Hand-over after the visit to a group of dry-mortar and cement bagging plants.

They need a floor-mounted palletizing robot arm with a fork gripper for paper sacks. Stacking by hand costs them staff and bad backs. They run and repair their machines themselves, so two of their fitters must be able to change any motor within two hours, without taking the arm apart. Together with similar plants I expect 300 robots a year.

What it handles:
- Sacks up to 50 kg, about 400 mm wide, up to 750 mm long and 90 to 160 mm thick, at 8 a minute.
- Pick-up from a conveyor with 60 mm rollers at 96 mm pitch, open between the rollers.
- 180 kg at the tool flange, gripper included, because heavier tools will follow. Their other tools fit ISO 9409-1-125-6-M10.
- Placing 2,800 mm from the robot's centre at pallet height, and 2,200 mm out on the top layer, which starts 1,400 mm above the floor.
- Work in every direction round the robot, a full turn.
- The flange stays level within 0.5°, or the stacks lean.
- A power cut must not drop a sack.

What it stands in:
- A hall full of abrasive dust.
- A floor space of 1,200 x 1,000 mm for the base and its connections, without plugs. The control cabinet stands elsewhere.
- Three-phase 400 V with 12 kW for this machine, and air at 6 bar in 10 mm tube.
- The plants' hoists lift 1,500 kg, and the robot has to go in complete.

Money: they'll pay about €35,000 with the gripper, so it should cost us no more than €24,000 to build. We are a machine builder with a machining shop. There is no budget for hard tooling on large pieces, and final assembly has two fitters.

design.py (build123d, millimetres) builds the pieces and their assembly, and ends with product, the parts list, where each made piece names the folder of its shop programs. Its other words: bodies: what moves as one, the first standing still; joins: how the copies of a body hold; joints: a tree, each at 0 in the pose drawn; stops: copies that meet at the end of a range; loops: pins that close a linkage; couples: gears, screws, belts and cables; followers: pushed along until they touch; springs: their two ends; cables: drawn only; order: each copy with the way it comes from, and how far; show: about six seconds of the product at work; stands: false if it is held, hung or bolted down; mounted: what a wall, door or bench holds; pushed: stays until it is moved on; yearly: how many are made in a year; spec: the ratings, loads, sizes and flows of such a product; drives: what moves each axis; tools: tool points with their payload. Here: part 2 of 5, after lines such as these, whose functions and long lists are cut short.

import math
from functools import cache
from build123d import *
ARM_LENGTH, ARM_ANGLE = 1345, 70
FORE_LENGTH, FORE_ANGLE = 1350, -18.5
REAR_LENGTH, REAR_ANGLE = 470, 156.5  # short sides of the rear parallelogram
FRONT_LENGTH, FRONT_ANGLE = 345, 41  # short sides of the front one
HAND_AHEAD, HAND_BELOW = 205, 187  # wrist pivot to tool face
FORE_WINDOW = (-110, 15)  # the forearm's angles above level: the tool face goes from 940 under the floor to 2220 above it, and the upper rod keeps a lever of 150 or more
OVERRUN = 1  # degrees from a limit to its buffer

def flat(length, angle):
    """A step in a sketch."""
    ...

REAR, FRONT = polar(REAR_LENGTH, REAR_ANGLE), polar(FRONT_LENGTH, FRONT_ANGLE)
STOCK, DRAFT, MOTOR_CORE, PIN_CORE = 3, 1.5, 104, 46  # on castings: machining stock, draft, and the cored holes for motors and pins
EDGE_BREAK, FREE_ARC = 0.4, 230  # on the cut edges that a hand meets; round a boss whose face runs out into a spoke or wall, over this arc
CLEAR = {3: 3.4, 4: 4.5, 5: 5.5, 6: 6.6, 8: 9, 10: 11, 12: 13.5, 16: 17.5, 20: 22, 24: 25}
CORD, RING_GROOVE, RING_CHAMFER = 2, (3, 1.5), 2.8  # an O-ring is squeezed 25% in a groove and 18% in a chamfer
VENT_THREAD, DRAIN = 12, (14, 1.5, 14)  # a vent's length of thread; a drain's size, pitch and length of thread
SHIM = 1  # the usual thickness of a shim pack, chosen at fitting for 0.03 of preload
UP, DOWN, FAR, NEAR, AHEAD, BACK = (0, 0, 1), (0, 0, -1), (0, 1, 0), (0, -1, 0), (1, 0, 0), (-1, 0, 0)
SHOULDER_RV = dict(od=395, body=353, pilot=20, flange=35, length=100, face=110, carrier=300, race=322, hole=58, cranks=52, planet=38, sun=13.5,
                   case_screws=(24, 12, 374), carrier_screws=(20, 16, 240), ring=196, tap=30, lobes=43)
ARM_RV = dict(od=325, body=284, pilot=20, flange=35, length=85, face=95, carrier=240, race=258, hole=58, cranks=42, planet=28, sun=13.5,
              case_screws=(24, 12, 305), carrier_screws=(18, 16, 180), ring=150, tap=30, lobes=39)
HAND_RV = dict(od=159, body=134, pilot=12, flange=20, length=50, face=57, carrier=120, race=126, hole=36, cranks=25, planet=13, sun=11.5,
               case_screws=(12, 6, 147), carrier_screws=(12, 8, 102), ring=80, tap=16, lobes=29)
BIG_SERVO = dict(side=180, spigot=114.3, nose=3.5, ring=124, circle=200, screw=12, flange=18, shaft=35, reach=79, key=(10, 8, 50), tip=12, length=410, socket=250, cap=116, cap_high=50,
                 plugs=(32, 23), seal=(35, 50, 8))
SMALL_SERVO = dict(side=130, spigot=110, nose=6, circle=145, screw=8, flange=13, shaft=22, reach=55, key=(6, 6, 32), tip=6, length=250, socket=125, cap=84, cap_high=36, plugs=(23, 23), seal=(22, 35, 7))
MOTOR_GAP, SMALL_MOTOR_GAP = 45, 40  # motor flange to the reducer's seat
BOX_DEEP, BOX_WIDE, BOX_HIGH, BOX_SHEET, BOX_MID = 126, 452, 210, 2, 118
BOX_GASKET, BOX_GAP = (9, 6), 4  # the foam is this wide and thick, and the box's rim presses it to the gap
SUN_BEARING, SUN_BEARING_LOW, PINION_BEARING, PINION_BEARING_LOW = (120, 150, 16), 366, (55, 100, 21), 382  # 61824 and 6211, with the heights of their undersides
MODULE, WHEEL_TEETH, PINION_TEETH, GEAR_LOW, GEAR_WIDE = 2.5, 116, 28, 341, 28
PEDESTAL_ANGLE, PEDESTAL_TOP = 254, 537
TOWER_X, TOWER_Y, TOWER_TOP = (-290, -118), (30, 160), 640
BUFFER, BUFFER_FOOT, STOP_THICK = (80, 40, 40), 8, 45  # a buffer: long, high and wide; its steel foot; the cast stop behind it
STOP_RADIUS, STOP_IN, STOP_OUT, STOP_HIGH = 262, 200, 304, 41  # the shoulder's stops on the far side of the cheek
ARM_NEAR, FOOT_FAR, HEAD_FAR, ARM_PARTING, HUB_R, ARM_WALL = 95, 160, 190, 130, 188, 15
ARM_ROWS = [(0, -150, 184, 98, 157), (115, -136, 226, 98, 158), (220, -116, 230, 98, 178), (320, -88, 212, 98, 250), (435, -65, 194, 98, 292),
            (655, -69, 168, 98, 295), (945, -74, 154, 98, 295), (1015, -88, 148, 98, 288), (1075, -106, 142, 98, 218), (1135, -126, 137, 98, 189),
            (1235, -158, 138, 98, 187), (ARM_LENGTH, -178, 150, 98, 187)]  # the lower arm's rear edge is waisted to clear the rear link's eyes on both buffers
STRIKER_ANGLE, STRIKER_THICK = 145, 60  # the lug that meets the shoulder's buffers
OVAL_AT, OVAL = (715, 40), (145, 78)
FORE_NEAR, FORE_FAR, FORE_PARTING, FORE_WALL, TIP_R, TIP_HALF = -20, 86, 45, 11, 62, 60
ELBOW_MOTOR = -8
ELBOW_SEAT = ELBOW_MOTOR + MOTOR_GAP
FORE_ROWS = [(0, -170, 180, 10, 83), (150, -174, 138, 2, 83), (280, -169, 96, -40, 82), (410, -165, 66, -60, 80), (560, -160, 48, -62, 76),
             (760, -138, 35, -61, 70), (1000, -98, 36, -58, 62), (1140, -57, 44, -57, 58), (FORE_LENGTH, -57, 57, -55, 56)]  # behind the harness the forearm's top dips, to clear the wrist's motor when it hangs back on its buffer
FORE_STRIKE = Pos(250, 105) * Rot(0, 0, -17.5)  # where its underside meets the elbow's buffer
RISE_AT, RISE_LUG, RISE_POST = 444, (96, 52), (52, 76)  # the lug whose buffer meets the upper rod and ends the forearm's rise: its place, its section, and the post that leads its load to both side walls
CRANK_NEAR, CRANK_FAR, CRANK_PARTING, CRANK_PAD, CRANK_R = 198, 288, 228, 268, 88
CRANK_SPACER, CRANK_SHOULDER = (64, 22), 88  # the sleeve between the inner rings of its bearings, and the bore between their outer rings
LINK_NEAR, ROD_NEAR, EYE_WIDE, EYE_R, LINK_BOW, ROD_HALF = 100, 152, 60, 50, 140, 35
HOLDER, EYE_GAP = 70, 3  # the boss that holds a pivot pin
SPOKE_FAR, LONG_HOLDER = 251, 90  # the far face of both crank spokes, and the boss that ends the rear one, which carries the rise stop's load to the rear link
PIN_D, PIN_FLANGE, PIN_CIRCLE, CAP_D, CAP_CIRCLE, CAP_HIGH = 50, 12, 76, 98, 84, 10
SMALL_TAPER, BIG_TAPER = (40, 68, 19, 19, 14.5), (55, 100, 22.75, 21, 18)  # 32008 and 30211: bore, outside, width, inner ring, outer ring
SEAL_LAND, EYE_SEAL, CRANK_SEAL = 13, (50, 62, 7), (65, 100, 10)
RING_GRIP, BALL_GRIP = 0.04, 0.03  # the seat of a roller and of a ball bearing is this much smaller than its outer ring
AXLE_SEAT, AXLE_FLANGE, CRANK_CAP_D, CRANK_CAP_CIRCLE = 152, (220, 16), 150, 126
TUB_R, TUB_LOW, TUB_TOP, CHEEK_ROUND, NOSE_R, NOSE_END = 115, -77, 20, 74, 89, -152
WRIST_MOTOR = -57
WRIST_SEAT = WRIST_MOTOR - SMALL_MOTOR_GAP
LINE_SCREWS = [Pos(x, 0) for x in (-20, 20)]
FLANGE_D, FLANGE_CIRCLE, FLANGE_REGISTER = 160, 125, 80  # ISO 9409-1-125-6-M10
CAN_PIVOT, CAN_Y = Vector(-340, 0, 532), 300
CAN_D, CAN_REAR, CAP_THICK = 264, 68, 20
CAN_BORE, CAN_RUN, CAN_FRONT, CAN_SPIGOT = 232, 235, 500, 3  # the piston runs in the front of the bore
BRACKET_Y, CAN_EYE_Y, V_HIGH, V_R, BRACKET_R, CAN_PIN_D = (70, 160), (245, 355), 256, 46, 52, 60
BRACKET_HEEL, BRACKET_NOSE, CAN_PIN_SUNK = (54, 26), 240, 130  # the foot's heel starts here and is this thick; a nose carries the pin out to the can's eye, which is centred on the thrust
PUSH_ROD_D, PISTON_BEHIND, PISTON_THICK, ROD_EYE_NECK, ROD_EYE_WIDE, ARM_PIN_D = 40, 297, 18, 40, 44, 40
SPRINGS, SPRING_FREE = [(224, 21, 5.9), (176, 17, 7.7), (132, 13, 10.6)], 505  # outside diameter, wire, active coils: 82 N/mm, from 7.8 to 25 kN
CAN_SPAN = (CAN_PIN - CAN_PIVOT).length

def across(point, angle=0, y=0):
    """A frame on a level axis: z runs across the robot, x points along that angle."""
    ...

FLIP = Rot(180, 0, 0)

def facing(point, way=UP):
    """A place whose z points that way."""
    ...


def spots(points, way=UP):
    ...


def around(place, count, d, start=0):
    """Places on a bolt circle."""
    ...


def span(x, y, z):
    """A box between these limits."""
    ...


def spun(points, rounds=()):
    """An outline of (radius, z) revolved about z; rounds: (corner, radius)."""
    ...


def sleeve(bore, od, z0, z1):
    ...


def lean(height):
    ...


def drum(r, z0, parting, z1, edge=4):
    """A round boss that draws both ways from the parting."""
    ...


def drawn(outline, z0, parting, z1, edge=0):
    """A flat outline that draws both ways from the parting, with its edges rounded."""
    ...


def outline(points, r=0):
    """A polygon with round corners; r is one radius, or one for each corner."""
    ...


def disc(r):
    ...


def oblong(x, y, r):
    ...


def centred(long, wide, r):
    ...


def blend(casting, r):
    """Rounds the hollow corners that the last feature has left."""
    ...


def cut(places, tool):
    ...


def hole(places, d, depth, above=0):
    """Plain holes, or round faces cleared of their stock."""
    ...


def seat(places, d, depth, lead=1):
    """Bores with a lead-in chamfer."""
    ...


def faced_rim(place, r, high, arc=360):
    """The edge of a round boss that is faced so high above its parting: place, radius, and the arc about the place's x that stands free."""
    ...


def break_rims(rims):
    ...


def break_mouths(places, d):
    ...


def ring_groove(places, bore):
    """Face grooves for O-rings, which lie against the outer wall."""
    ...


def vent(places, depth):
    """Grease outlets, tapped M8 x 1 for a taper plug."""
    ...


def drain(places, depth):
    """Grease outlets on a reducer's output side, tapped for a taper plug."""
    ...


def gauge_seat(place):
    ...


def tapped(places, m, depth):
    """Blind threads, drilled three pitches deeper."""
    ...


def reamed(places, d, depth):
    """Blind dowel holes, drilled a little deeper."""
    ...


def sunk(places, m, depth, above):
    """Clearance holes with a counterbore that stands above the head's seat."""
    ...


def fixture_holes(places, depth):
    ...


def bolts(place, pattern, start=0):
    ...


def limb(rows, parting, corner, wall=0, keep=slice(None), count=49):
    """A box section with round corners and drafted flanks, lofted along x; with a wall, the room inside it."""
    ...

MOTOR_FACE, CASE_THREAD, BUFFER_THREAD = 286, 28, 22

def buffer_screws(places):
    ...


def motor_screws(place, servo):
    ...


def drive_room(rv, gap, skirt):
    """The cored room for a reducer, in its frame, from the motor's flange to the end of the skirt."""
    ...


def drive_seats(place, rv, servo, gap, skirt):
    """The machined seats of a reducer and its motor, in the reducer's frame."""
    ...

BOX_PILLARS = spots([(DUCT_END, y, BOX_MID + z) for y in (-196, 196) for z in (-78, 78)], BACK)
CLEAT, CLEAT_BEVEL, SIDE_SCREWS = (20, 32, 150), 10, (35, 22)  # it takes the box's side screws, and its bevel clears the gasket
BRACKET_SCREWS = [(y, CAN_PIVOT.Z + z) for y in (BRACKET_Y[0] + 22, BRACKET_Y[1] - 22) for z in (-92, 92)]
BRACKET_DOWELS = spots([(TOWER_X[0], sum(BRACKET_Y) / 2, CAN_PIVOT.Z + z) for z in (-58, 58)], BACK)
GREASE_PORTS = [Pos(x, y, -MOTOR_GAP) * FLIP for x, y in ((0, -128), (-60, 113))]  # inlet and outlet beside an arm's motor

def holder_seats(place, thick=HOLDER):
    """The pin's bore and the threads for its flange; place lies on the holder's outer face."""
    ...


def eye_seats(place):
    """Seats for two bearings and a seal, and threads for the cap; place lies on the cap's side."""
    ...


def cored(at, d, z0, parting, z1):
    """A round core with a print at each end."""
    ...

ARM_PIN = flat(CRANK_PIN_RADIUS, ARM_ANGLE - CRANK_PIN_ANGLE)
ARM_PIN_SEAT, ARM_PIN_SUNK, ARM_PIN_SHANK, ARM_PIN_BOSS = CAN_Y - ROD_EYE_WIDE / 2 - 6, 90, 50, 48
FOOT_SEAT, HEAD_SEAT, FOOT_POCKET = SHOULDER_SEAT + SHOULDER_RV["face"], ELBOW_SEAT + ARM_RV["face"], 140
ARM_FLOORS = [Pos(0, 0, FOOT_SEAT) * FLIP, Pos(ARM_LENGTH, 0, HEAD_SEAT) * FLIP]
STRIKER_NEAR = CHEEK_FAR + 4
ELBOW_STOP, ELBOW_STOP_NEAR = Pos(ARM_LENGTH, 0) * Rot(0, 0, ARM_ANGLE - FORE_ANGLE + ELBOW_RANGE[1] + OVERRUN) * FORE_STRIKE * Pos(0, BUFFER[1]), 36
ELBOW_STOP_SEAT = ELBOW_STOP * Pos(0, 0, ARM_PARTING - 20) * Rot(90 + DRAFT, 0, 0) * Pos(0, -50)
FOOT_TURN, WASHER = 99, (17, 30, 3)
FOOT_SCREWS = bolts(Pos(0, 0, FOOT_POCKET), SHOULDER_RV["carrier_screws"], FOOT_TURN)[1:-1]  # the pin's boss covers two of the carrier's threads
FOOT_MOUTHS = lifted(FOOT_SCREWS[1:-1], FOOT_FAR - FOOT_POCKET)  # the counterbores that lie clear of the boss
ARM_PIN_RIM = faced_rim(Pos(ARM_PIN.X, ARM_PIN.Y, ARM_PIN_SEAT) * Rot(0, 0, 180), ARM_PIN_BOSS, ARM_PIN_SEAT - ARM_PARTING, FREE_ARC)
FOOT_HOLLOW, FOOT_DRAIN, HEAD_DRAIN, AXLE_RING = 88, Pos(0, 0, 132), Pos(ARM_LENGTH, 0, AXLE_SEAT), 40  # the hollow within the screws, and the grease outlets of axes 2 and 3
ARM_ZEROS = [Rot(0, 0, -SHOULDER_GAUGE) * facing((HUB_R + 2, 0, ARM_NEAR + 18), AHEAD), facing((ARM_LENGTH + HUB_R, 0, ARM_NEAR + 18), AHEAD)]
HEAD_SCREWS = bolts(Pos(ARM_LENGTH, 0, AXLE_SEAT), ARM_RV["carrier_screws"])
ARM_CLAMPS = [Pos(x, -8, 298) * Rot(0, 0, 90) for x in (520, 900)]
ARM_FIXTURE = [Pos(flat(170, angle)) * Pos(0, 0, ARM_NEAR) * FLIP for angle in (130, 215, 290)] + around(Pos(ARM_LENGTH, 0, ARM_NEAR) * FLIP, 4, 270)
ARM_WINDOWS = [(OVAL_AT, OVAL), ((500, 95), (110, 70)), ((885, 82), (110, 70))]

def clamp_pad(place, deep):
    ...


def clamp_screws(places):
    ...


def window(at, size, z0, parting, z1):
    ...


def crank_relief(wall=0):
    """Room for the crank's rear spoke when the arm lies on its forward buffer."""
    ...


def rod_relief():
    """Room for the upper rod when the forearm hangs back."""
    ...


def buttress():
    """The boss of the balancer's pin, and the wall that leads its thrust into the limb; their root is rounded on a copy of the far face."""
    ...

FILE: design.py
@cache
def lower_arm_body():
    near, head = ARM_NEAR, Pos(ARM_LENGTH, 0)
    with BuildPart() as arm:
        add(Rot(0, 0, 180) * drum(HUB_R + 2, near, ARM_PARTING, FOOT_FAR, 2))
        add(limb(ARM_ROWS, ARM_PARTING, 14))
        add(head * drum(HUB_R, near, ARM_PARTING, HEAD_FAR, 2))
        blend(arm, 12)
        add(buttress())
        add(Rot(0, 0, STRIKER_ANGLE) * drawn(outline([(150, -100), (STOP_OUT + 2, -36), (STOP_OUT + 2, 36), (150, 100)], (0, 10, 10, 0)), near, ARM_PARTING, FOOT_POCKET))
        add(Rot(0, 0, STRIKER_ANGLE) * drawn(oblong((STOP_RADIUS - BUFFER[0] / 2, STOP_RADIUS + BUFFER[0] / 2), (-STRIKER_THICK / 2, STRIKER_THICK / 2), 6), STRIKER_NEAR, near, near))
        add(ELBOW_STOP * drawn(oblong((-44, 44), (0, STOP_THICK), (4, 4, 20, 20)), ELBOW_STOP_NEAR, ARM_PARTING - 20, ARM_PARTING - 20, 3))
        blend(arm, 14)
        add([clamp_pad(place, 12) for place in ARM_CLAMPS])
        add([drawn(disc(FOOT_HOLLOW), FOOT_DRAIN.position.Z, FOOT_FAR + 10, FOOT_FAR + 10, 12), head * drawn(disc(AXLE_FLANGE[0] / 2 - 2), AXLE_SEAT + STOCK, HEAD_FAR + 1, HEAD_FAR + 1),
             head * drawn(disc(148), near - 1, near - 1, HEAD_SEAT - 7), crank_relief(), rod_relief()], mode=Mode.SUBTRACT)
        cut([head * Rot(0, 0, 45 * k) for k in range(8)], drawn(outline([(122, -41), (162, -57), (172, 0), (162, 57), (122, 41)], (8, 12, 150, 12, 8)), 144, HEAD_FAR + 10, HEAD_FAR + 10, 4))
    return arm.part


@cache
def lower_arm_room():
    with BuildPart() as room:
        add(limb(ARM_ROWS, ARM_PARTING, 10, ARM_WALL, slice(2, 45)))
        add([Pos(x, 0) * Rot(0, 0, 180 * (x == 0)) * sleeve(0, 2 * HUB_R - 6, 0, 300) for x in (0, ARM_LENGTH)] + [crank_relief(ARM_WALL)], mode=Mode.SUBTRACT)
        extrude(oblong((ARM_LENGTH - 370, ARM_LENGTH), (-190, 30), 30), ARM_PARTING - 2, mode=Mode.SUBTRACT)  # the wall is doubled under the elbow's stop
        add([window(at, size, 60 if at == OVAL_AT else 200, ARM_PARTING if at == OVAL_AT else 200, 330) for at, size in ARM_WINDOWS])
    return room.part


def arm_pin_core():
    return cored(ARM_PIN, ARM_PIN_SHANK - 6, ARM_NEAR, ARM_PARTING, ARM_PIN_SEAT)


def make_lower_arm():
    head = Pos(ARM_LENGTH, 0)
    with BuildPart() as arm:
        add(lower_arm_body())
        add([lower_arm_room(), arm_pin_core()], mode=Mode.SUBTRACT)
        fixture_holes(ARM_FIXTURE, 70)
        seat([Pos(0, 0, ARM_NEAR) * FLIP], SHOULDER_RV["carrier"], FOOT_SEAT - ARM_NEAR)
        seat([head * Pos(0, 0, HEAD_SEAT - 7) * FLIP], ARM_RV["carrier"], 7)
        for floor, rv in zip(ARM_FLOORS, (SHOULDER_RV, ARM_RV)):
            ring_groove([floor], rv["ring"])
        hole(FOOT_SCREWS, WASHER[1] + 2, 0, 30)
        break_mouths(FOOT_MOUTHS, WASHER[1] + 2)
        seat([head * Pos(0, 0, HEAD_FAR)], AXLE_FLANGE[0], HEAD_FAR - AXLE_SEAT)
        ring_groove([HEAD_DRAIN], AXLE_RING)
        hole(FOOT_SCREWS + HEAD_SCREWS, CLEAR[16], FOOT_POCKET - FOOT_SEAT + 1)
        drain([FOOT_DRAIN], FOOT_DRAIN.position.Z - FOOT_SEAT + 2)
        hole([HEAD_DRAIN], DRAIN[0] - DRAIN[1], 30)
        tapped(buffer_screws([ELBOW_STOP_SEAT]), 8, BUFFER_THREAD)
        hole([Pos(ARM_PIN.X, ARM_PIN.Y, ARM_PIN_SEAT)], 2 * ARM_PIN_BOSS + 12, 0, STOCK + 1)
        seat([Pos(ARM_PIN.X, ARM_PIN.Y, ARM_PIN_SEAT)], ARM_PIN_SHANK, ARM_PIN_SUNK + 2)
        break_rims([ARM_PIN_RIM])
        for place in ARM_ZEROS:
            gauge_seat(place)
        tapped(clamp_screws(ARM_CLAMPS), 6, 12)
    return arm.part


# ---- Forearm
FORE_RV = Pos(0, 0, ELBOW_SEAT)
FORE_CLAMP, FORE_BREAKOUT = Pos(880, -42, -65) * FLIP * Rot(0, 0, 85), Pos(315, -45, -60) * FLIP
ELBOW_NIPPLE, ELBOW_VENT = (FORE_RV * port for port in GREASE_PORTS)
TIP_FACES = [Pos(FORE_LENGTH, 0, TIP_HALF), Pos(FORE_LENGTH, 0, -TIP_HALF) * FLIP]
FORE_FIXTURE, FORE_ZERO = [FORE_CLAMP, FORE_BREAKOUT], facing((0, 2 - HUB_R, FORE_FAR - 18), NEAR)
FORE_SPARE = Pos(557, -9, -62) * FLIP  # a thread for a further cable tie
FORE_WINDOWS = [((315, -40), (110, 80)), ((610, -55), (120, 80)), ((880, -42), (110, 70)), ((1070, -16), (70, 50))]
ROD_LOWEST = FRONT_LENGTH * math.sin(math.radians(FRONT_ANGLE - FORE_WINDOW[1] - OVERRUN)) - ROD_HALF  # the rod's underside above the forearm's line, when it meets the buffer
RISE_SEAT = Pos(RISE_AT, BUFFER[1] - ROD_LOWEST, ROD_NEAR + EYE_WIDE / 2) * Rot(90 - DRAFT, 0, 0)


@cache
def forearm_body():
    with BuildPart() as arm:
        add(limb(FORE_ROWS, FORE_PARTING, 10))
        add(Rot(0, 0, 180) * drum(HUB_R - 2, FORE_NEAR, FORE_PARTING, FORE_FAR, 5))
        blend(arm, 12)
        add(Pos(FORE_LENGTH, 0) * drum(TIP_R + 3, -TIP_HALF - STOCK, FORE_PARTING, TIP_HALF + STOCK, 2))
        add([clamp_pad(FORE_CLAMP, 12), clamp_pad(FORE_BREAKOUT, 26)])
        blend(arm, 5)
        (long, thick), (x, y, z), root = RISE_LUG, RISE_SEAT.position, FORE_FAR - 12
        add(Pos(x, y - lean(z - root)) * drawn(oblong((-long / 2, long / 2), (0, thick), 8), root, root, z + BUFFER[2] / 2 + 3, 2))
        blend(arm, 12)
        add(drawn(disc(162), FORE_NEAR - 1, FORE_NEAR - 1, ELBOW_MOTOR - STOCK, 3), mode=Mode.SUBTRACT)
    return arm.part


@cache
def forearm_room():
    with BuildPart() as room:
        add(limb(FORE_ROWS, FORE_PARTING - 10, 6, FORE_WALL, slice(4, 48)))
        add([Rot(0, 0, 180) * sleeve(0, 2 * HUB_R - 12, -100, 100), Pos(FORE_LENGTH, 0) * sleeve(0, 2 * TIP_R - 8, -100, 100)], mode=Mode.SUBTRACT)
        add(FORE_STRIKE * span((-8, 8), (-60, 0), (-100, 100)), mode=Mode.SUBTRACT)  # a rib takes the buffer's blow
        add(Pos(RISE_AT, RISE_SEAT.position.Y + RISE_LUG[1] / 2) * drawn(centred(*RISE_POST, 12), -FORE_FAR, FORE_PARTING - 10, FORE_FAR), mode=Mode.SUBTRACT)
        add([window(at, size, 30, 30, 115) for at, size in FORE_WINDOWS])
        add(FORE_RV * drive_room(ARM_RV, MOTOR_GAP, FORE_FAR - ELBOW_SEAT))
        add(cored((FORE_LENGTH, 0), 60, -TIP_HALF, FORE_PARTING, TIP_HALF))
    return room.part


def make_forearm():
    with BuildPart() as arm:
        add(forearm_body())
        add(forearm_room(), mode=Mode.SUBTRACT)
        drive_seats(FORE_RV, ARM_RV, BIG_SERVO, MOTOR_GAP, FORE_FAR - ELBOW_SEAT)
        hole([ELBOW_NIPPLE], 6, 25)
        vent([ELBOW_VENT], 25)
        gauge_seat(FORE_ZERO)
        hole(TIP_FACES, 2 * TIP_R + 10, 0, STOCK + 1)
        seat(TIP_FACES, SMALL_TAPER[1] - RING_GRIP, SEAL_LAND + SMALL_TAPER[2])
        tapped(clamp_screws(FORE_FIXTURE), 6, 12)
        tapped(buffer_screws([RISE_SEAT]), 8, BUFFER_THREAD)
        hole([FORE_SPARE], 8, FORE_WALL + 2, 1)
        fixture_holes(FORE_FIXTURE, 30)
    return arm.part


# ---- Crank and levelling links
CRANK_EYES = [(flat(REAR_LENGTH, -REAR_ANGLE), LINK_NEAR + EYE_WIDE + EYE_GAP, LONG_HOLDER), (flat(FRONT_LENGTH, -FRONT_ANGLE), ROD_NEAR + EYE_WIDE + EYE_GAP, HOLDER)]
CRANK_CLAMP = Pos(flat(215, -FRONT_ANGLE)) * Pos(0, 0, CRANK_PAD)
CRANK_FIXTURE = [CRANK_CLAMP, *[Pos(flat(r, -REAR_ANGLE)) * Pos(0, 0, CRANK_PAD) for r in (150, 360)]]
CRANK_CUPS = [CRANK_NEAR + SEAL_LAND + BIG_TAPER[2] + k * (CRANK_SPACER[1] + SHIM - 2 * (BIG_TAPER[2] - BIG_TAPER[3])) for k in (0, 1)]  # they stand back to back on a shoulder
CRANK_SEATS = [(Pos(0, 0, CRANK_NEAR) * FLIP, CRANK_CUPS[0] - CRANK_NEAR), (Pos(0, 0, CRANK_FAR), CRANK_FAR - CRANK_CUPS[1])]


def crank_rims(far, *arcs):
    """Of the hub, the rear eye and the front eye, on the far or the near side."""
    bosses = [(Vector(), CRANK_FAR if far else CRANK_NEAR, CRANK_R, REAR_ANGLE - 180)]
    bosses += [(eye, near + thick * far, EYE_R + 3, angle) for (eye, near, thick), angle in zip(CRANK_EYES, (REAR_ANGLE, FRONT_ANGLE))]
    return [faced_rim(Pos(at.X, at.Y, z) * Rot(0, 0, -angle) * (Pos() if far else FLIP), r, z - CRANK_PARTING, arc) for (at, z, r, angle), arc in zip(bosses, arcs)]


CRANK_FAR_RIMS, CRANK_NEAR_RIMS = crank_rims(True, 360, FREE_ARC, 360), crank_rims(False, FREE_ARC, 360, FREE_ARC)


def spoke(length, z0, z1):
    waist = 0.6 * length
    return drawn(outline([(0, -82), (waist, -45), (length, -38), (length, 38), (waist, 45), (0, 82)], (0, 600, 0, 0, 600, 0)), z0, CRANK_PARTING, z1, 2.5)


@cache
def crank_body():
    with BuildPart() as crank:
        add(Rot(0, 0, 90) * drum(CRANK_R, CRANK_NEAR - STOCK, CRANK_PARTING, CRANK_FAR + STOCK, 2))
        add([Rot(0, 0, -REAR_ANGLE) * spoke(REAR_LENGTH, 200, SPOKE_FAR), Rot(0, 0, -FRONT_ANGLE) * spoke(FRONT_LENGTH, 217, SPOKE_FAR)])
        blend(crank, 3)
        for (eye, near, thick), angle in zip(CRANK_EYES, (REAR_ANGLE, FRONT_ANGLE)):
            add(Pos(eye) * Rot(0, 0, -angle) * drum(EYE_R + 3, near - STOCK, CRANK_PARTING, near + thick + STOCK, 2))
            blend(crank, 5)
        add(Pos(flat(215, -FRONT_ANGLE)) * drawn(oblong((-48, 48), (-22, 22), 8), CRANK_PARTING - 6, CRANK_PARTING, CRANK_PAD))
    return crank.part


def crank_cores():
    return [cored((0, 0), CRANK_SHOULDER - 2 * STOCK, CRANK_NEAR, CRANK_PARTING, CRANK_FAR), *[cored(eye, PIN_CORE, near, CRANK_PARTING, near + thick) for eye, near, thick in CRANK_EYES]]


def make_crank():
    with BuildPart() as crank:
        add(crank_body())
        add(crank_cores(), mode=Mode.SUBTRACT)
        hole([Pos(0, 0, CRANK_FAR), Pos(0, 0, CRANK_NEAR) * FLIP], 2 * CRANK_R + 4, 0, STOCK + 1)
        for place, depth in CRANK_SEATS:
            seat([place], BIG_TAPER[1] - RING_GRIP, depth)
        hole([Pos(0, 0, CRANK_FAR)], CRANK_SHOULDER, CRANK_FAR - CRANK_NEAR)
        tapped(around(Pos(0, 0, CRANK_FAR), 6, CRANK_CAP_CIRCLE, 45), 6, 14)
        for eye, near, thick in CRANK_EYES:
            outer = Pos(eye.X, eye.Y, near + thick)
            hole([outer, Pos(eye.X, eye.Y, near) * FLIP], 2 * EYE_R + 10, 0, STOCK + 1)
            holder_seats(outer, thick)
        tapped(clamp_screws([CRANK_CLAMP]), 6, 12)
        fixture_holes(CRANK_FIXTURE, 75)
        break_rims(CRANK_FAR_RIMS + CRANK_NEAR_RIMS)
    return crank.part


def bowed(x, aside):
    """A point beside the rear link's curved centre line."""
    radius = (ARM_LENGTH ** 2 / 4 + LINK_BOW ** 2) / (2 * LINK_BOW)
    angle = math.asin((x - ARM_LENGTH / 2) / radius)
    return ARM_LENGTH / 2 + (radius + aside) * math.sin(angle), radius - LINK_BOW - (radius + aside) * math.cos(angle)


def link_half(x):
    """The rear link is widest at its middle."""
    return 55 - 13 * (2 * x / ARM_LENGTH - 1) ** 2


def bow_pocket(start, end, rib=16):
    with BuildSketch() as pocket:
        with BuildLine():
            sides = [[bowed(x, way * (link_half(x) - rib)) for x in (start, (start + end) / 2, end)] for way in (1, -1)]
            for side in sides:
                ThreePointArc(*side)
            for k in (0, 2):
                Line(sides[0][k], sides[1][k])
        make_face()
        fillet(pocket.vertices(), 22)
    return pocket.sketch


def link_casting(shank, pockets, length, thick, web):
    mid, deep = EYE_WIDE / 2, (thick - web) / 2
    with BuildPart() as link:
        add(shank)
        add([Pos(x, 0) * Rot(0, 0, turn) * drum(EYE_R + 1, -STOCK, mid, EYE_WIDE + STOCK, 2) for x, turn in ((0, 180), (length, 0))])
        blend(link, 8)
        for pocket in pockets:
            add([Pos(0, 0, mid + thick / 2) * drawn(pocket, -deep, 1, 1, 4), Pos(0, 0, mid - thick / 2) * drawn(pocket, -1, -1, deep, 4)], mode=Mode.SUBTRACT)
    return link.part


@cache
def rear_link_body():
    rows = [(x, bowed(x, 0)[1] - link_half(x), bowed(x, 0)[1] + link_half(x), 3, EYE_WIDE - 3) for x in (ARM_LENGTH * k / 14 for k in range(15))]
    return link_casting(limb(rows, EYE_WIDE / 2, 5, count=15), [bow_pocket(120, 615), bow_pocket(730, ARM_LENGTH - 120)], ARM_LENGTH, EYE_WIDE - 6, 18)


ROD_POCKETS = [(x, x + 255) for x in range(105, 1200, 295)]


@cache
def upper_rod_body():
    pockets = [oblong(ends, (-21, 21), 18) for ends in ROD_POCKETS]
    return link_casting(drawn(oblong((0, FORE_LENGTH), (-ROD_HALF, ROD_HALF), 0), 8, EYE_WIDE / 2, EYE_WIDE - 8, 4), pockets, FORE_LENGTH, EYE_WIDE - 16, 14)


def link_cores(length):
    return [cored((x, 0), EYE_SEAL[1] - 6, 0, EYE_WIDE / 2, EYE_WIDE) for x in (0, length)]


LINK_CAPS = [Pos(0, 0, EYE_WIDE), Pos(ARM_LENGTH, 0, 0) * FLIP]
ROD_CAPS = [Pos(0, 0, 0) * FLIP, Pos(FORE_LENGTH, 0, EYE_WIDE)]
LINK_FIXTURE = [Pos(*bowed(x, 0), EYE_WIDE) for x in (160, ARM_LENGTH / 2 + 100, ARM_LENGTH - 160)]
ROD_FIXTURE = [Pos(x, 0, EYE_WIDE) for x in (135, FORE_LENGTH - 135)]


def eye_rims(faces, arc=200):
    return [faced_rim(face * Rot(0, 0, 180 * (face.position.X < EYE_R)), EYE_R + 1, EYE_WIDE / 2, arc) for face in faces]


def machined_link(body, length, caps, fixture):
    faces = [face for cap in caps for face in (cap, cap * Pos(0, 0, -EYE_WIDE) * FLIP)]
    with BuildPart() as link:
        add(body)
        fixture_holes(fixture, EYE_WIDE)
        add(link_cores(length), mode=Mode.SUBTRACT)
        hole(faces, 2 * EYE_R + 6, 0, STOCK + 1)
        break_rims(eye_rims(faces))
        for cap in caps:
            eye_seats(cap)
    return link.part


def make_rear_link():
    return machined_link(rear_link_body(), ARM_LENGTH, LINK_CAPS, LINK_FIXTURE)


def make_upper_rod():
    return machined_link(upper_rod_body(), FORE_LENGTH, ROD_CAPS, ROD_FIXTURE)


# ---- Wrist
LUG_NEAR = ROD_NEAR - EYE_GAP - HOLDER
FORK_HALF, FORK_OUTER = TIP_HALF + 4, TIP_HALF + EYE_GAP + HOLDER
WRIST_RV = Pos(HAND_AHEAD, 0, WRIST_SEAT) * FLIP

CHEEK_FACES = spots([(0, FORK_OUTER, 0)], FAR) + spots([(0, -FORK_OUTER, 0)], NEAR)
LUG_FACE = facing((FRONT.X, LUG_NEAR, FRONT.Z), NEAR)
WRIST_BREAKOUT = Pos(128, -101, TUB_TOP + 2) * Rot(0, 0, 3)
GAP_END = 96  # of the fork
WRIST_VENT = Pos(GAP_END, 0) * Rot(0, DRAFT - 90, 0) * Pos(WRIST_MOTOR - 11, 0)
WRIST_ZERO = facing((HAND_AHEAD, NOSE_R + 2 - lean(TUB_LOW + 5 - NOSE_END - 12), NOSE_END + 12), FAR)
NOSE_LEDGE, AT_LEDGE = (84, 16), Pos(HAND_AHEAD, 0) * Rot(0, 0, -115)  # wide, high
LUG_ROOT, LUG_Y = (82, 280), (81, 131)  # the levelling lug's root and its two faces; the far one runs down the tub's side
LUG_FIXTURE = spots([(x, LUG_Y[0], z) for x, z in ((175, 60), (230, 60), (215, 105))], NEAR)  # in the middle of its broad root, where it is least stressed
WRIST_CLAMP = Pos(245, LUG_Y[1], 0) * Rot(-90 - DRAFT, 0, 0) * Pos(0, 50)
LUG_WIDEST, NOSE_MOUTH = 20, Pos(HAND_AHEAD, 0, NOSE_END) * FLIP  # the lug's eye draws both ways from this far behind its near face
WRIST_NEAR_RIMS = [faced_rim(CHEEK_FACES[1], CHEEK_ROUND + 6, FORK_OUTER), faced_rim(LUG_FACE * Rot(0, 0, 75), EYE_R + 2, LUG_WIDEST, FREE_ARC)]
WRIST_FAR_RIMS = [faced_rim(CHEEK_FACES[0], CHEEK_ROUND + 6, FORK_OUTER), faced_rim(LUG_FACE * Pos(0, 0, -HOLDER) * FLIP, EYE_R + 2, HOLDER - LUG_WIDEST)]


def lug_outline():
    """Its rear edge sweeps into the tub's top."""
    rear, front = LUG_ROOT
    return outline([(rear, 0), (front, 0), (FRONT.X + 36, FRONT.Z), (FRONT.X - 44, FRONT.Z), (rear + 32, TUB_TOP - 1), (rear, TUB_TOP - 1)], (0, 0, 0, 0, 48, 0))


def motor_pad(over=0):
    half = SMALL_SERVO["side"] / 2 + 2 + over
    return oblong((-half, half), (-half, half), 35 + over)


@cache
def wrist_body():
    wide = FORK_OUTER - 5
    turn = math.degrees(math.atan2(wide, -HAND_AHEAD) - math.acos(TUB_R / math.hypot(wide, HAND_AHEAD)))
    with BuildSketch() as plan:
        with BuildLine():
            CenterArc((HAND_AHEAD, 0), TUB_R, -turn, 2 * turn)
            tangent = Vector(HAND_AHEAD, 0) + flat(TUB_R, turn)
            Polyline(tangent, (0, wide), (0, -wide), (tangent.X, -tangent.Y))
        make_face()
    with BuildPart() as wrist:
        add(drawn(plan.sketch, TUB_LOW, 0, TUB_TOP))
        fillet(wrist.edges().group_by(Axis.Z)[0].filter_by(lambda e: e.center().X > 1), 14)
        add(across(Vector(), 90) * drum(CHEEK_ROUND + 6, -FORK_OUTER - STOCK, 0, FORK_OUTER + STOCK, 2))
        add(Pos(HAND_AHEAD, 0) * drawn(disc(NOSE_R + 2), NOSE_END, TUB_LOW + 5, TUB_LOW + 5, 2))
        blend(wrist, 12)
        ledge, top = NOSE_LEDGE[0] / 2, NOSE_END + 2 + NOSE_LEDGE[1]  # its ends run out into the nose, so that the gripper's lines slip over them
        add(AT_LEDGE * drawn(outline([(62, -ledge - 16), (NOSE_R + 3, 14 - ledge), (NOSE_R + 3, ledge - 14), (62, ledge + 16)], (4, 50, 50, 4)), NOSE_END + 2, top, top, 2))
        add(drawn(oblong(LUG_ROOT, (60, LUG_Y[1]), 0), TUB_LOW + 4, 0, 0, 3))
        extrude(Plane.XZ.offset(-LUG_Y[1]) * lug_outline(), LUG_Y[1] - LUG_Y[0])
        add(across(FRONT) * drum(EYE_R + 2, LUG_NEAR - STOCK, LUG_NEAR + LUG_WIDEST, LUG_NEAR + HOLDER + STOCK, 2))
        blend(wrist, 3)
        add(WRIST_BREAKOUT * drawn(oblong((-46, 46), (-14, 14), 3), -6, -6, 0))
    return wrist.part


@cache
def wrist_room():
    """The cores: the fork's gap with the cheeks' hollows, the motor's well, the reducer's room and the pins' holes."""
    with BuildSketch() as hollow:
        Circle(CHEEK_ROUND - 10)
        add(oblong((0, 106), (TUB_LOW + 16, TUB_TOP - 16), 10))
        Circle(PIN_D / 2 + 12, mode=Mode.SUBTRACT)
    with BuildPart() as room:
        add(drawn(oblong((-120, GAP_END), (-FORK_HALF - 2, FORK_HALF + 2), 12), -110, 0, 110))
        extrude(Plane.XZ * hollow.sketch, FORK_HALF + 34, both=True)
        add([across(Vector()) * sleeve(0, PIN_CORE, -FORK_OUTER - 20, FORK_OUTER + 20), across(FRONT) * sleeve(0, PIN_CORE, LUG_NEAR - 20, LUG_NEAR + HOLDER + 20)])
        add(Pos(HAND_AHEAD, 0) * drawn(oblong((-78, 78), (-76, 76), 14), WRIST_MOTOR - 2, 0, 56))
        add(Pos(HAND_AHEAD, 0) * drawn(motor_pad(), WRIST_MOTOR - 3, WRIST_MOTOR - 3, WRIST_MOTOR + STOCK), mode=Mode.SUBTRACT)
        add(WRIST_RV * drive_room(HAND_RV, SMALL_MOTOR_GAP, WRIST_SEAT - NOSE_END))
    return room.part


def make_wrist():
    rv, motor = HAND_RV, Pos(HAND_AHEAD, 0, WRIST_MOTOR)
    with BuildPart() as wrist:
        add(wrist_body())
        add(wrist_room(), mode=Mode.SUBTRACT)
        hole([WRIST_RV], rv["od"] + 2, 0, 60)
        seat([WRIST_RV], rv["body"], rv["pilot"] + 2, RING_CHAMFER)
        tapped(bolts(WRIST_RV, rv["case_screws"]), 6, 12)
        extrude(motor * motor_pad(1), STOCK + 1, mode=Mode.SUBTRACT)
        seat([motor], SMALL_SERVO["spigot"], SMALL_MOTOR_GAP - rv["pilot"], RING_CHAMFER)
        vent([WRIST_VENT], 60)
        gauge_seat(WRIST_ZERO)
        tapped(motor_screws(motor, SMALL_SERVO), 8, 19)
        hole(CHEEK_FACES, 2 * CHEEK_ROUND + 16, 0, STOCK + 1)
        hole([LUG_FACE, LUG_FACE * Pos(0, 0, -HOLDER) * FLIP], 2 * EYE_R + 8, 0, STOCK + 1)
        for face in (*CHEEK_FACES, LUG_FACE):
            holder_seats(face)
        tapped(clamp_screws([WRIST_BREAKOUT]), 6, 12)
        tapped([WRIST_CLAMP * p for p in LINE_SCREWS], 6, 14)
        fixture_holes(LUG_FIXTURE, LUG_Y[1] - LUG_Y[0])
        break_mouths([NOSE_MOUTH], rv["od"] + 2)
        break_rims(WRIST_NEAR_RIMS + WRIST_FAR_RIMS)
    return wrist.part


# ---- Balancer castings: a bracket on the turret and the can's rear cap, both V-shaped
def vee(r, base, high, shoulder, bevel=0):
    """The V in a sketch: round about the origin, with its foot at x = base."""
    with BuildSketch() as sketch:
        with BuildLine():
            corner = Vector(base - shoulder, high / 2)
            turn = math.degrees(math.atan2(corner.Y, corner.X) + math.acos(r / corner.length))
            tip = flat(r, turn)
            CenterArc((0, 0), r, turn, 360 - 2 * turn)
            Polyline(tip, corner, (base, high / 2), (base, -high / 2), (corner.X, -corner.Y), (tip.X, -tip.Y))
        make_face()
        if bevel:
            chamfer(sketch.vertices().group_by(Axis.X)[-1], bevel)
    return sketch.sketch


BRACKET_FOOT, BRACKET_PARTING, BRACKET_FLOOR = TOWER_X[0] - CAN_PIVOT.X, BRACKET_Y[1] - 22, BRACKET_NOSE - CAN_PIN_SUNK
BRACKET_STOCK, NOSE_FRONT, CAN_SWING = STOCK + 2, 42, (12.5, 12)  # the nose keeps behind the rear cap, which swings this far to each side of its mean tilt
BRACKET_DOWEL_HOLES = spots([(BRACKET_FOOT, CAN_PIVOT.Z - p.position.Z, p.position.Y) for p in BRACKET_DOWELS], AHEAD)
DOWEL_SLOT = (12, 10.02, 15)  # the first dowel locates the bracket; the second only clocks it, in a slot that points at the first: long, wide, deep
BRACKET_SEATS = spots([(BRACKET_FOOT - 20, CAN_PIVOT.Z - z, y) for y, z in BRACKET_SCREWS], BACK)
KEEPER_SCREWS = spots([(0, y, BRACKET_Y[0] + 9) for y in (-13, 13)], DOWN)
CAN_SCREWS = (6, 8, (CAN_D + CAN_BORE) / 2)
EYE_BUSH = (CAN_PIN_D, 68, 50, 78, 4.5)  # bore, outside, length, flange and its thickness
REAR_CAP_SCREWS = bolts(Pos(0, 0, CAN_REAR - 16) * FLIP, CAN_SCREWS)
CAN_EYE_FACES = spots([(0, CAN_EYE_Y[1] - CAN_Y, 0)], FAR) + spots([(0, CAN_EYE_Y[0] - CAN_Y, 0)], NEAR)


@cache
def bracket_body():
    foot, (mean, swing) = BRACKET_FOOT + BRACKET_STOCK, CAN_SWING
    with BuildSketch() as nose:
        add(vee(BRACKET_R - 1.5, foot - 2, 3 * BRACKET_R, 4))
        for tilt in (mean - swing, mean + swing):
            add(Rot(0, 0, -tilt) * oblong((NOSE_FRONT, 200), (-200, 200), 0), mode=Mode.SUBTRACT)
        fillet(nose.vertices().filter_by(lambda v: v.X > 0), 12)
    with BuildPart() as bracket:
        add(drawn(vee(BRACKET_R, foot, V_HIGH, 21, 15), BRACKET_Y[0], BRACKET_PARTING, BRACKET_Y[1], 2))
        add(drawn(nose.sketch, BRACKET_Y[1] - 5, BRACKET_Y[1] - 5, BRACKET_NOSE + STOCK))
        add(drawn(oblong((BRACKET_FOOT - BRACKET_HEEL[1], foot - 2), (18 - V_HIGH / 2, V_HIGH / 2 - 18), 3), BRACKET_HEEL[0], BRACKET_Y[0] + 3, BRACKET_Y[0] + 3, 2))
    return bracket.part


def dowel_slot():
    with BuildSketch(BRACKET_DOWEL_HOLES[1]) as slot:
        SlotOverall(*DOWEL_SLOT[:2])
    return slot.sketch


def make_bracket():
    with BuildPart() as bracket:
        add(bracket_body())
        add([span((BRACKET_FOOT, 80), (-150, 150), (0, 200)), span((-80, 80), (-150, 150), (BRACKET_NOSE, 300))], mode=Mode.SUBTRACT)
        seat([Pos(0, 0, BRACKET_NOSE)], CAN_PIN_D, CAN_PIN_SUNK)
        sunk(KEEPER_SCREWS, 8, BRACKET_FLOOR - KEEPER_SCREWS[0].position.Z + 1, 10)
        reamed(BRACKET_DOWEL_HOLES[:1], 10, 17)
        extrude(dowel_slot(), DOWEL_SLOT[2], dir=BACK, mode=Mode.SUBTRACT)
        sunk(BRACKET_SEATS, 16, 22, 60)
    return bracket.part


@cache
def rear_cap_body():
    back = CAN_REAR - CAP_THICK
    with BuildPart() as cap:
        add(drum(CAN_D / 2 + 4, back, back + 6, CAN_REAR + STOCK, 2))
        profile = Plane((0, CAN_EYE_Y[0] - CAN_Y - STOCK, 0), x_dir=UP, z_dir=FAR) * vee(V_R, back + 6, 164, 4)
        extrude(profile, CAN_EYE_Y[1] - CAN_EYE_Y[0] + 2 * STOCK, dir=FAR)
    return cap.part


def rear_cap_core():
    return CAN_EYE_FACES[0] * sleeve(0, EYE_BUSH[1] - 4, CAN_EYE_Y[0] - CAN_EYE_Y[1] - 20, 20)


REAR_CAP_RIM = faced_rim(Pos(0, 0, CAN_REAR), CAN_D / 2 + 4, CAP_THICK - 6)


def make_rear_cap():
    with BuildPart() as cap:
        add(rear_cap_body())
        add(rear_cap_core(), mode=Mode.SUBTRACT)
        hole([Pos(0, 0, CAN_REAR)], CAN_D + 12, 0, STOCK + 1)
        break_rims([REAR_CAP_RIM])
        hole(CAN_EYE_FACES, 84, 0, STOCK + 1)
        seat(CAN_EYE_FACES, EYE_BUSH[1], CAN_EYE_Y[1] - CAN_Y + 1)
        sunk(REAR_CAP_SCREWS, 8, 17, 90)
    return cap.part


# ---- Turned pieces of the pivots and the wrist
def pin_outline(seat_long, play=0, shim=0, holder=HOLDER):
    r, journal, shoulder = PIN_D / 2 - 0.015, (SMALL_TAPER[0] - play) / 2, -shim - holder - EYE_GAP - SEAL_LAND
    end, rim = shoulder - seat_long, CAP_D / 2
    return [(0, end), (journal - 1.5, end), (journal, end + 1.5), (journal, shoulder), (r - 1, shoulder), (r, shoulder + 2.5), (r, 0), (rim - 0.5, 0), (rim, 0.5),
            (rim, PIN_FLANGE - 2), (rim - 2, PIN_FLANGE), (0, PIN_FLANGE)]


PIN_SCREWS = around(Pos(0, 0, PIN_FLANGE - 8), 4, PIN_CIRCLE, 45)
PIN_SEAT, WRIST_PIN_SEAT, PULLER = 2 * SMALL_TAPER[2] + SHIM + 10, SMALL_TAPER[2] + 3, (10, 18)
PIN_THREAD, AXLE_THREAD = (40, 1.5, 11), (55, 2, 14)  # threads: size, pitch, length


def make_pivot_pin(holder=HOLDER):
    with BuildPart() as pin:
        add(spun(pin_outline(PIN_SEAT, holder=holder)))
        sunk(PIN_SCREWS, 8, 5, 9)
    return pin.part


def make_long_pivot_pin():
    return make_pivot_pin(LONG_HOLDER)


def make_wrist_pin():
    """It slides into its bearing; the shim under its flange sets the preload, and the thread in its middle takes a puller."""
    with BuildPart() as pin:
        add(spun(pin_outline(WRIST_PIN_SEAT, 0.02, SHIM)))
        sunk(PIN_SCREWS, 8, 5, 9)
        tapped([Pos(0, 0, PIN_FLANGE)], *PULLER)
    return pin.part


def make_wrist_shim():
    with BuildPart() as shim:
        extrude(disc(CAP_D / 2), SHIM)
        hole([Pos(0, 0, SHIM)], PIN_D + 0.5, SHIM)
        hole(around(Pos(0, 0, SHIM), 4, PIN_CIRCLE, 45), CLEAR[8], SHIM)
    return shim.part


def cap_screws(circle, count):
    return around(Pos(0, 0, CAP_HIGH - 6), count, circle, 45)


def bearing_cap(d, taper, deep, circle, count):
    r, spigot, inside = d / 2, taper[1] / 2 - 0.05, taper[1] * 0.45
    with BuildPart() as cap:
        add(spun([(0, 3), (inside, 3), (inside, -deep), (spigot - 0.5, -deep), (spigot, 0.5 - deep), (spigot, 0), (r - 0.5, 0), (r, 0.5), (r, CAP_HIGH - 2), (r - 2, CAP_HIGH), (0, CAP_HIGH)]))
        sunk(cap_screws(circle, count), 6, 5, 7)
    return cap.part


def make_pivot_cap():
    """Its spigot backs the outer ring of the second bearing; a shim between the inner rings sets the preload."""
    return bearing_cap(CAP_D + 2, SMALL_TAPER, EYE_WIDE - SEAL_LAND - 2 * SMALL_TAPER[2] - SHIM, CAP_CIRCLE, 4)


def make_crank_cap():
    return bearing_cap(CRANK_CAP_D, BIG_TAPER, 10, CRANK_CAP_CIRCLE, 6)


AXLE_SHOULDER = CRANK_NEAR + SEAL_LAND - AXLE_SEAT
AXLE_END = CRANK_FAR - AXLE_SEAT
AXLE_SCREWS = bolts(Pos(0, 0, AXLE_FLANGE[1]), ARM_RV["carrier_screws"])


def make_crank_axle():
    rim, thick, land, journal = AXLE_FLANGE[0] / 2 - 0.03, AXLE_FLANGE[1], CRANK_SEAL[0] / 2, BIG_TAPER[0] / 2
    with BuildPart() as axle:
        add(spun([(0, 0), (rim - 1, 0), (rim, 1), (rim, thick - 1), (rim - 1, thick), (land + 3, thick), (land, thick + 3), (land, AXLE_SHOULDER - 2.5), (land - 1, AXLE_SHOULDER),
                  (journal, AXLE_SHOULDER), (journal, AXLE_END - 2), (journal - 2, AXLE_END), (0, AXLE_END)]))
        hole(AXLE_SCREWS, CLEAR[16], thick)
        drain([Pos(0, 0, AXLE_END)], AXLE_END)
    return axle.part


FLANGE_THICK = HAND_BELOW + WRIST_SEAT - HAND_RV["face"]
FLANGE_SCREWS = bolts(Pos(0, 0, 12) * FLIP, HAND_RV["carrier_screws"], 15)
TOOL_HOLES, TOOL_DOWEL = around(FLIP, 6, FLANGE_CIRCLE, 30), FLIP * Pos(FLANGE_CIRCLE / 2, 0)
REGISTER_DEEP, FLANGE_ZERO = 8, facing((0, FLANGE_D / 2, FLANGE_THICK - 8), FAR)
FLANGE_NIPPLE, FLANGE_RING_FLOOR = Pos(20, 0, REGISTER_DEEP) * FLIP, FLANGE_THICK - RING_GROOVE[1]  # greased from below, through the centring ring


def make_tool_flange():
    r, pilot, register, top = FLANGE_D / 2, HAND_RV["carrier"] / 2 + 0.02, FLANGE_REGISTER / 2, FLANGE_THICK + 3
    ring = HAND_RV["ring"] / 2 + CORD
    with BuildPart() as flange:
        add(spun([(0, REGISTER_DEEP), (register, REGISTER_DEEP), (register, 0.5), (register + 0.5, 0), (r - 1, 0), (r, 1), (r, top - 1), (r - 1, top), (pilot + 0.5, top), (pilot, top - 0.5),
                  (pilot, FLANGE_THICK), (ring, FLANGE_THICK), (ring, FLANGE_RING_FLOOR), (0, FLANGE_RING_FLOOR)]))
        hole([FLANGE_NIPPLE], 6, FLANGE_THICK)
        sunk(FLANGE_SCREWS, 8, FLANGE_THICK - 12, 13)
        tapped(TOOL_HOLES, 10, 18)
        reamed([TOOL_DOWEL], 10, 12)
        gauge_seat(FLANGE_ZERO)
    return flange.part


# ---- Axis 1 gears
BACKLASH, WHEEL_BORE, WHEEL_WEB, WHEEL_SCREWS = 0.12, 128, 14, (6, 8, 148)
PINION_START, PINION_SHANK, PINION_SCREW_SEAT, KEYWAY_LONG = 6, 54, 99, 56
KEYWAY_PLAY = 0.08  # DIN 6885 sliding fit, D10; the pinion's screw clamps it to the shaft's end, so the key doesn't knock
KEYWAY_RELIEF = facing((PINION_SHANK / 2, 0, PINION_START + KEYWAY_LONG + 3), AHEAD)  # the slotting tool runs out into this hole
PINION_TEETH_AT = (PEDESTAL_TOP - GEAR_LOW - GEAR_WIDE - 2, PEDESTAL_TOP - GEAR_LOW + 2)
PINION_JOURNAL = (PINION_BEARING[0] + 0.02, PEDESTAL_TOP - PINION_BEARING_LOW - PINION_BEARING[2], PEDESTAL_TOP - PINION_BEARING_LOW)  # k5: its diameter, start and shoulder


def tooth_gaps(teeth):
    """The gaps of an involute spur gear, with a tooth on +x."""
    pitch = MODULE * teeth / 2
    base, root, tip = pitch * math.cos(math.radians(20)), pitch - 1.25 * MODULE, pitch + MODULE + 0.5
    involute = lambda r: math.tan(a := math.acos(min(base / r, 1))) - a
    half = lambda r: math.degrees((math.pi * MODULE + 2 * BACKLASH) / (4 * pitch) + involute(r) - involute(pitch))
    start = max(base, root + 0.12 * MODULE)
    radii = [start + (tip - start) * k / 4 for k in range(5)]
    with BuildSketch() as gap:
        with BuildLine():
            for way in (1, -1):
                Spline(*[flat(r, way * half(r)) for r in radii])
            ThreePointArc(flat(start, half(start)), flat(root, 0), flat(start, -half(start)))
            Line(flat(tip, half(tip)), flat(tip, -half(tip)))
        make_face()
    return [Rot(0, 0, 360 * (k + 0.5) / teeth) * gap.face() for k in range(teeth)]


def wheel_blank():
    bore, tip, rim = WHEEL_BORE / 2 + 0.02, MODULE * (WHEEL_TEETH + 2) / 2, MODULE * WHEEL_TEETH / 2 - 20
    return spun([(bore + 1, 0), (tip - 0.5, 0), (tip, 0.5), (tip, GEAR_WIDE - 0.5), (tip - 0.5, GEAR_WIDE), (rim, GEAR_WIDE), (rim - 4, WHEEL_WEB), (bore, WHEEL_WEB), (bore, 1)])


def make_centre_wheel():
    with BuildPart() as wheel:
        add(wheel_blank())
        extrude(tooth_gaps(WHEEL_TEETH), GEAR_WIDE, dir=UP, mode=Mode.SUBTRACT)
        hole(bolts(Pos(0, 0, WHEEL_WEB), WHEEL_SCREWS), CLEAR[8], WHEEL_WEB)
    return wheel.part


def keyway_top(shaft, key):
    """The depth of a hub's keyway to DIN 6885, from the axis."""
    return shaft / 2 + {6: 2.8, 8: 3.3}[key[1]]


def keyway(shaft, key, z0, z1, play=0):
    half = (key[0] + play) / 2
    return span((0, keyway_top(shaft, key)), (-half, half), (z0, z1))


def pinion_blank():
    bore, shank, tip, (low, high), reach = BIG_SERVO["shaft"] / 2 + 0.01, PINION_SHANK / 2, MODULE * (PINION_TEETH + 2) / 2, PINION_TEETH_AT, BIG_SERVO["reach"]
    d, start, shoulder = PINION_JOURNAL
    return spun([(bore + 1, PINION_START), (shank - 1, PINION_START), (shank, PINION_START + 1), (shank, start - 2), (d / 2, start), (d / 2, shoulder), (shank + 4.5, shoulder), (shank + 4.5, low),
                 (tip - 0.5, low), (tip, low + 0.5), (tip, high - 0.5), (tip - 0.5, high),
                 (10, high), (10, PINION_SCREW_SEAT), (6.75, PINION_SCREW_SEAT), (6.75, reach), (bore, reach), (bore, PINION_START + 1)])


def make_pinion():
    low, high = PINION_TEETH_AT
    with BuildPart() as pinion:
        add(pinion_blank())
        extrude([Pos(0, 0, low) * gap for gap in tooth_gaps(PINION_TEETH)], high - low, dir=UP, mode=Mode.SUBTRACT)
        add(keyway(BIG_SERVO["shaft"], BIG_SERVO["key"], PINION_START, PINION_START + KEYWAY_LONG, KEYWAY_PLAY), mode=Mode.SUBTRACT)
        hole([KEYWAY_RELIEF], 12, 12)
    return pinion.part


# ---- Balancer
ROD_LONG, PISTON_AT, ROD_BUSH = PISTON_BEHIND - ROD_EYE_NECK, CAN_SPAN - PISTON_BEHIND, (40, 46)
SPRING_LONG = PISTON_AT - PISTON_THICK - CAN_REAR
PISTON_BOSS, GUIDE_RING, PISTON_VENTS = 14, (1.5, 9.7), (3, 12, 72)  # the guide ring's thickness and width; the holes that let the air pass
GUIDE_GROOVE = [way * (GUIDE_RING[1] + 0.1) / 2 - PISTON_THICK / 2 for way in (-1, 1)]
CAN_PIN_FITS, ARM_PIN_FITS = (CAN_PIN_D / 2 + 0.025, CAN_PIN_D / 2 - 0.025), (ARM_PIN_SHANK / 2 + 0.04, ARM_PIN_D / 2 - 0.03)  # radii; each pin goes chilled into its seat and is free in its eye
CAP_NOSE, GUIDE_LONG = (56, 52, 10), 30  # the front cap's nose round the guide bush: across its root and its tip, and high
JACKS = around(Pos(0, 0, CAP_THICK), 2, 160)  # threads for two M12 x 70 jack screws, which hold the piston back while the balancer goes on or off its pins
CAN_PIN_LONG = CAN_EYE_Y[1] + EYE_BUSH[4] + 0.3 - BRACKET_FLOOR
CAN_PIN_TAPS = spots([(p.position.X, p.position.Y, 0) for p in KEEPER_SCREWS], DOWN)
ARM_PIN_END, ROD_EYE_TAP = 6 + ROD_EYE_WIDE + 0.3, facing((-ROD_EYE_NECK, 0, ROD_EYE_WIDE / 2), BACK)


def make_spring(size):
    od, wire, _ = size
    return sleeve(od - 2 * wire, od, 0, SPRING_LONG)


def make_can():
    with BuildPart() as can:
        add(sleeve(CAN_BORE, CAN_D, CAN_REAR, CAN_FRONT))
        seat([Pos(0, 0, CAN_FRONT)], CAN_BORE, CAN_RUN)
        hole([Pos(0, 0, CAN_REAR) * FLIP], CAN_BORE + 1, CAN_FRONT - CAN_REAR - CAN_RUN)
        tapped(bolts(Pos(0, 0, CAN_FRONT), CAN_SCREWS) + bolts(Pos(0, 0, CAN_REAR) * FLIP, CAN_SCREWS), 8, 18)
    return can.part


def make_front_cap():
    bore, spigot, r, top = ROD_BUSH[1] / 2, CAN_BORE / 2 - 0.1, CAN_D / 2, CAP_THICK + CAP_NOSE[2]
    with BuildPart() as cap:
        add(spun([(bore, -CAN_SPIGOT), (spigot - 0.5, -CAN_SPIGOT), (spigot, 0.5 - CAN_SPIGOT), (spigot, 0), (r, 0), (r, CAP_THICK - 1), (r - 1, CAP_THICK),
                  (CAP_NOSE[0] / 2, CAP_THICK), (CAP_NOSE[1] / 2, top), (bore + 1, top), (bore, top - 1)]))
        hole(bolts(Pos(0, 0, CAP_THICK), CAN_SCREWS), CLEAR[8], CAP_THICK)
        hole(JACKS, 12, CAP_THICK + CAN_SPIGOT)
    return cap.part


def piston_blank():
    r, boss, pilot, end = CAN_BORE / 2 - 0.5, SPRINGS[-1][0] / 2 - SPRINGS[-1][1] - 1, PUSH_ROD_D / 2, -PISTON_THICK - PISTON_BOSS
    return spun([(6.75, end), (boss - 2, end), (boss, end + 2), (boss, -PISTON_THICK), (r - 1, -PISTON_THICK), (r, 1 - PISTON_THICK), (r, -1), (r - 1, 0),
                 (pilot + 0.5, 0), (pilot, -0.5), (pilot, -4), (6.75, -4)])


def make_piston():
    with BuildPart() as piston:
        add(piston_blank())
        add(sleeve(CAN_BORE - 2 * GUIDE_RING[0], CAN_BORE, *GUIDE_GROOVE), mode=Mode.SUBTRACT)
        hole(bolts(Pos(), PISTON_VENTS), PISTON_VENTS[1], PISTON_THICK + PISTON_BOSS)
    return piston.part


def make_guide_ring():
    """A strip that is laid round the piston, with a gap at its ends."""
    thick, wide = GUIDE_RING
    with BuildPart() as ring:
        add(sleeve(CAN_BORE - 2 * thick, CAN_BORE - 0.1, -wide / 2, wide / 2))
        add(span((0, CAN_BORE), (-3, 3), (-wide, wide)), mode=Mode.SUBTRACT)
    return ring.part


def make_push_rod():
    r = PUSH_ROD_D / 2 - 0.04
    with BuildPart() as rod:
        add(spun([(0, -4), (r - 1, -4), (r, -3), (r, ROD_LONG - 1), (r - 1, ROD_LONG), (0, ROD_LONG)]))
        tapped([Pos(0, 0, ROD_LONG), Pos(0, 0, -4) * FLIP], 12, 25)
    return rod.part


def rod_eye_outline():
    with BuildSketch() as eye:
        Circle(36)
        add(oblong((-ROD_EYE_NECK, 0), (-24, 24), 3))
        fillet([v for v in eye.vertices() if -30 < v.X < -20], 20)
    return eye.sketch


def make_rod_eye():
    with BuildPart() as eye:
        extrude(rod_eye_outline(), ROD_EYE_WIDE)
        seat([Pos(0, 0, ROD_EYE_WIDE)], ROD_BUSH[1], ROD_EYE_WIDE)
        hole([ROD_EYE_TAP], 12, ROD_EYE_NECK - ROD_BUSH[1] / 2 + 2)
    return eye.part


def make_arm_pin():
    tight, free = ARM_PIN_FITS
    with BuildPart() as pin:
        add(spun([(0, -ARM_PIN_SUNK), (tight - 1, -ARM_PIN_SUNK), (tight, 3 - ARM_PIN_SUNK), (tight, 0), (ARM_PIN_SHANK / 2 + 7, 0), (ARM_PIN_SHANK / 2 + 7, 6), (free, 6), (free, ARM_PIN_END - 1), (free - 1, ARM_PIN_END), (0, ARM_PIN_END)]))
        tapped([Pos(0, 0, ARM_PIN_END)], 10, 20)
    return pin.part


def make_can_pin():
    tight, free = CAN_PIN_FITS
    with BuildPart() as pin:
        add(spun([(0, 0), (tight - 1, 0), (tight, 3), (tight, CAN_PIN_SUNK), (free, CAN_PIN_SUNK), (free, CAN_PIN_LONG - 1), (free - 1, CAN_PIN_LONG), (0, CAN_PIN_LONG)]))
        tapped(CAN_PIN_TAPS, 8, 22)
        tapped([Pos(0, 0, CAN_PIN_LONG)], 12, 22)
    return pin.part


# ---- Connector box: z points into it from its rear face
HATCH_AT, HATCH, HATCH_WINDOW, HATCH_GASKET = (-96, 46), (136, 76), (100, 56), (2, 1.7)  # the gasket is this thick, free and fitted
HATCH_HOLES = [Pos(x, 0) for x in (-58, 58)]
HATCH_SCREWS = [Pos(*HATCH_AT) * p for p in HATCH_HOLES]
SOCKETS, SOCKET_SIZES, SOCKET_CUT = [Pos(x, -5) for x in (82, 148)], [(130, 108), (103, 82)], (32, 35)  # housings 24 B and 16 B: screws and window along them, and across
AIR_INLETS, BOX_EARTH = [Pos(x, -60) for x in (-40, -100)], Pos(20, -78)
BOARD, BOARD_OFF = (130, 96, 1.6), 25  # it lies behind the middle of the hatch
BOARD_HOLES, BOARD_PLUG = [(x, y) for x in (-58, 58) for y in (-42, 42)], (24, 0)
CELL_AT, CELL_PEGS = (5, 0), (10.425, 27.375)  # a holder for a 2/3 A cell, Bulgin BX0123
BOX_SCREWS = [Pos(p.position.Y, p.position.Z - BOX_MID) for p in BOX_PILLARS]
BOX_SIDE_SCREWS = [facing((side * BOX_WIDE / 2, way * SIDE_SCREWS[0], BOX_DEEP + BOX_GAP - SIDE_SCREWS[1]), (side, 0, 0)) for side in (-1, 1) for way in (-1, 1)]
BOARD_PILLARS = [Pos(HATCH_AT[0] + x, HATCH_AT[1] + y) for x, y in BOARD_HOLES]
CLINCH_HOLE, STANDOFF_HOLE, PILLAR_LONG = 5.4, 4.2, BOX_GAP + BOX_DEEP - BOX_SHEET
ENTRY_THICK, ENTRIES = 14, [(80, 108), (135, 120), (-40, 78), (-96, 78), (30, 86), (0, 135)]  # the plate that seals the cables into the base, and their y and z


def socket_holes(size):
    return [Pos(x * SOCKET_CUT[0] / 2, y * size[0] / 2) for x in (-1, 1) for y in (-1, 1)]


CLINCH_NUTS = HATCH_SCREWS + [place * p for place, size in zip(SOCKETS, SOCKET_SIZES) for p in socket_holes(size)]


def box_openings():
    with BuildSketch() as openings:
        with Locations(HATCH_AT):
            RectangleRounded(*HATCH_WINDOW, 5)
        for place, (_, long) in zip(SOCKETS, SOCKET_SIZES):
            with Locations(place):
                RectangleRounded(SOCKET_CUT[1], long, 2)
        for places, d in ((CLINCH_NUTS, CLINCH_HOLE), (BOARD_PILLARS, STANDOFF_HOLE), (BOX_SCREWS, CLEAR[6]), ([BOX_EARTH], CLEAR[8]), (AIR_INLETS, 16.5)):
            with Locations(*places):
                Circle(d / 2)
    return openings.sketch


def channel(wide, high, t):
    """The section of a bent channel that stands on y = 0, with an inside radius of one thickness."""
    x = wide / 2
    return outline([(-x, high), (-x, 0), (x, 0), (x, high), (x - t, high), (x - t, t), (t - x, t), (t - x, high)], (0, 2 * t, 2 * t, 0, 0, t, t, 0))


def make_connector_box():
    """The rear and the sides; the two lids are welded on all round."""
    with BuildPart() as box:
        extrude(Plane.XZ * channel(BOX_WIDE, BOX_DEEP, BOX_SHEET), BOX_HIGH / 2 - BOX_SHEET, both=True)
        extrude(box_openings(), BOX_SHEET, mode=Mode.SUBTRACT)
        hole(BOX_SIDE_SCREWS, CLEAR[6], BOX_SHEET)
    return box.part


def make_box_lid():
    with BuildPart() as lid:
        extrude(oblong((-BOX_WIDE / 2, BOX_WIDE / 2), (0, BOX_DEEP), (2 * BOX_SHEET, 2 * BOX_SHEET, 0, 0)), BOX_SHEET)
    return lid.part


GASKET_OUTSIDE = (BOX_WIDE + 8, BOX_HIGH + 8)
GASKET_INSIDE = tuple(size - 2 * BOX_GASKET[0] for size in GASKET_OUTSIDE)
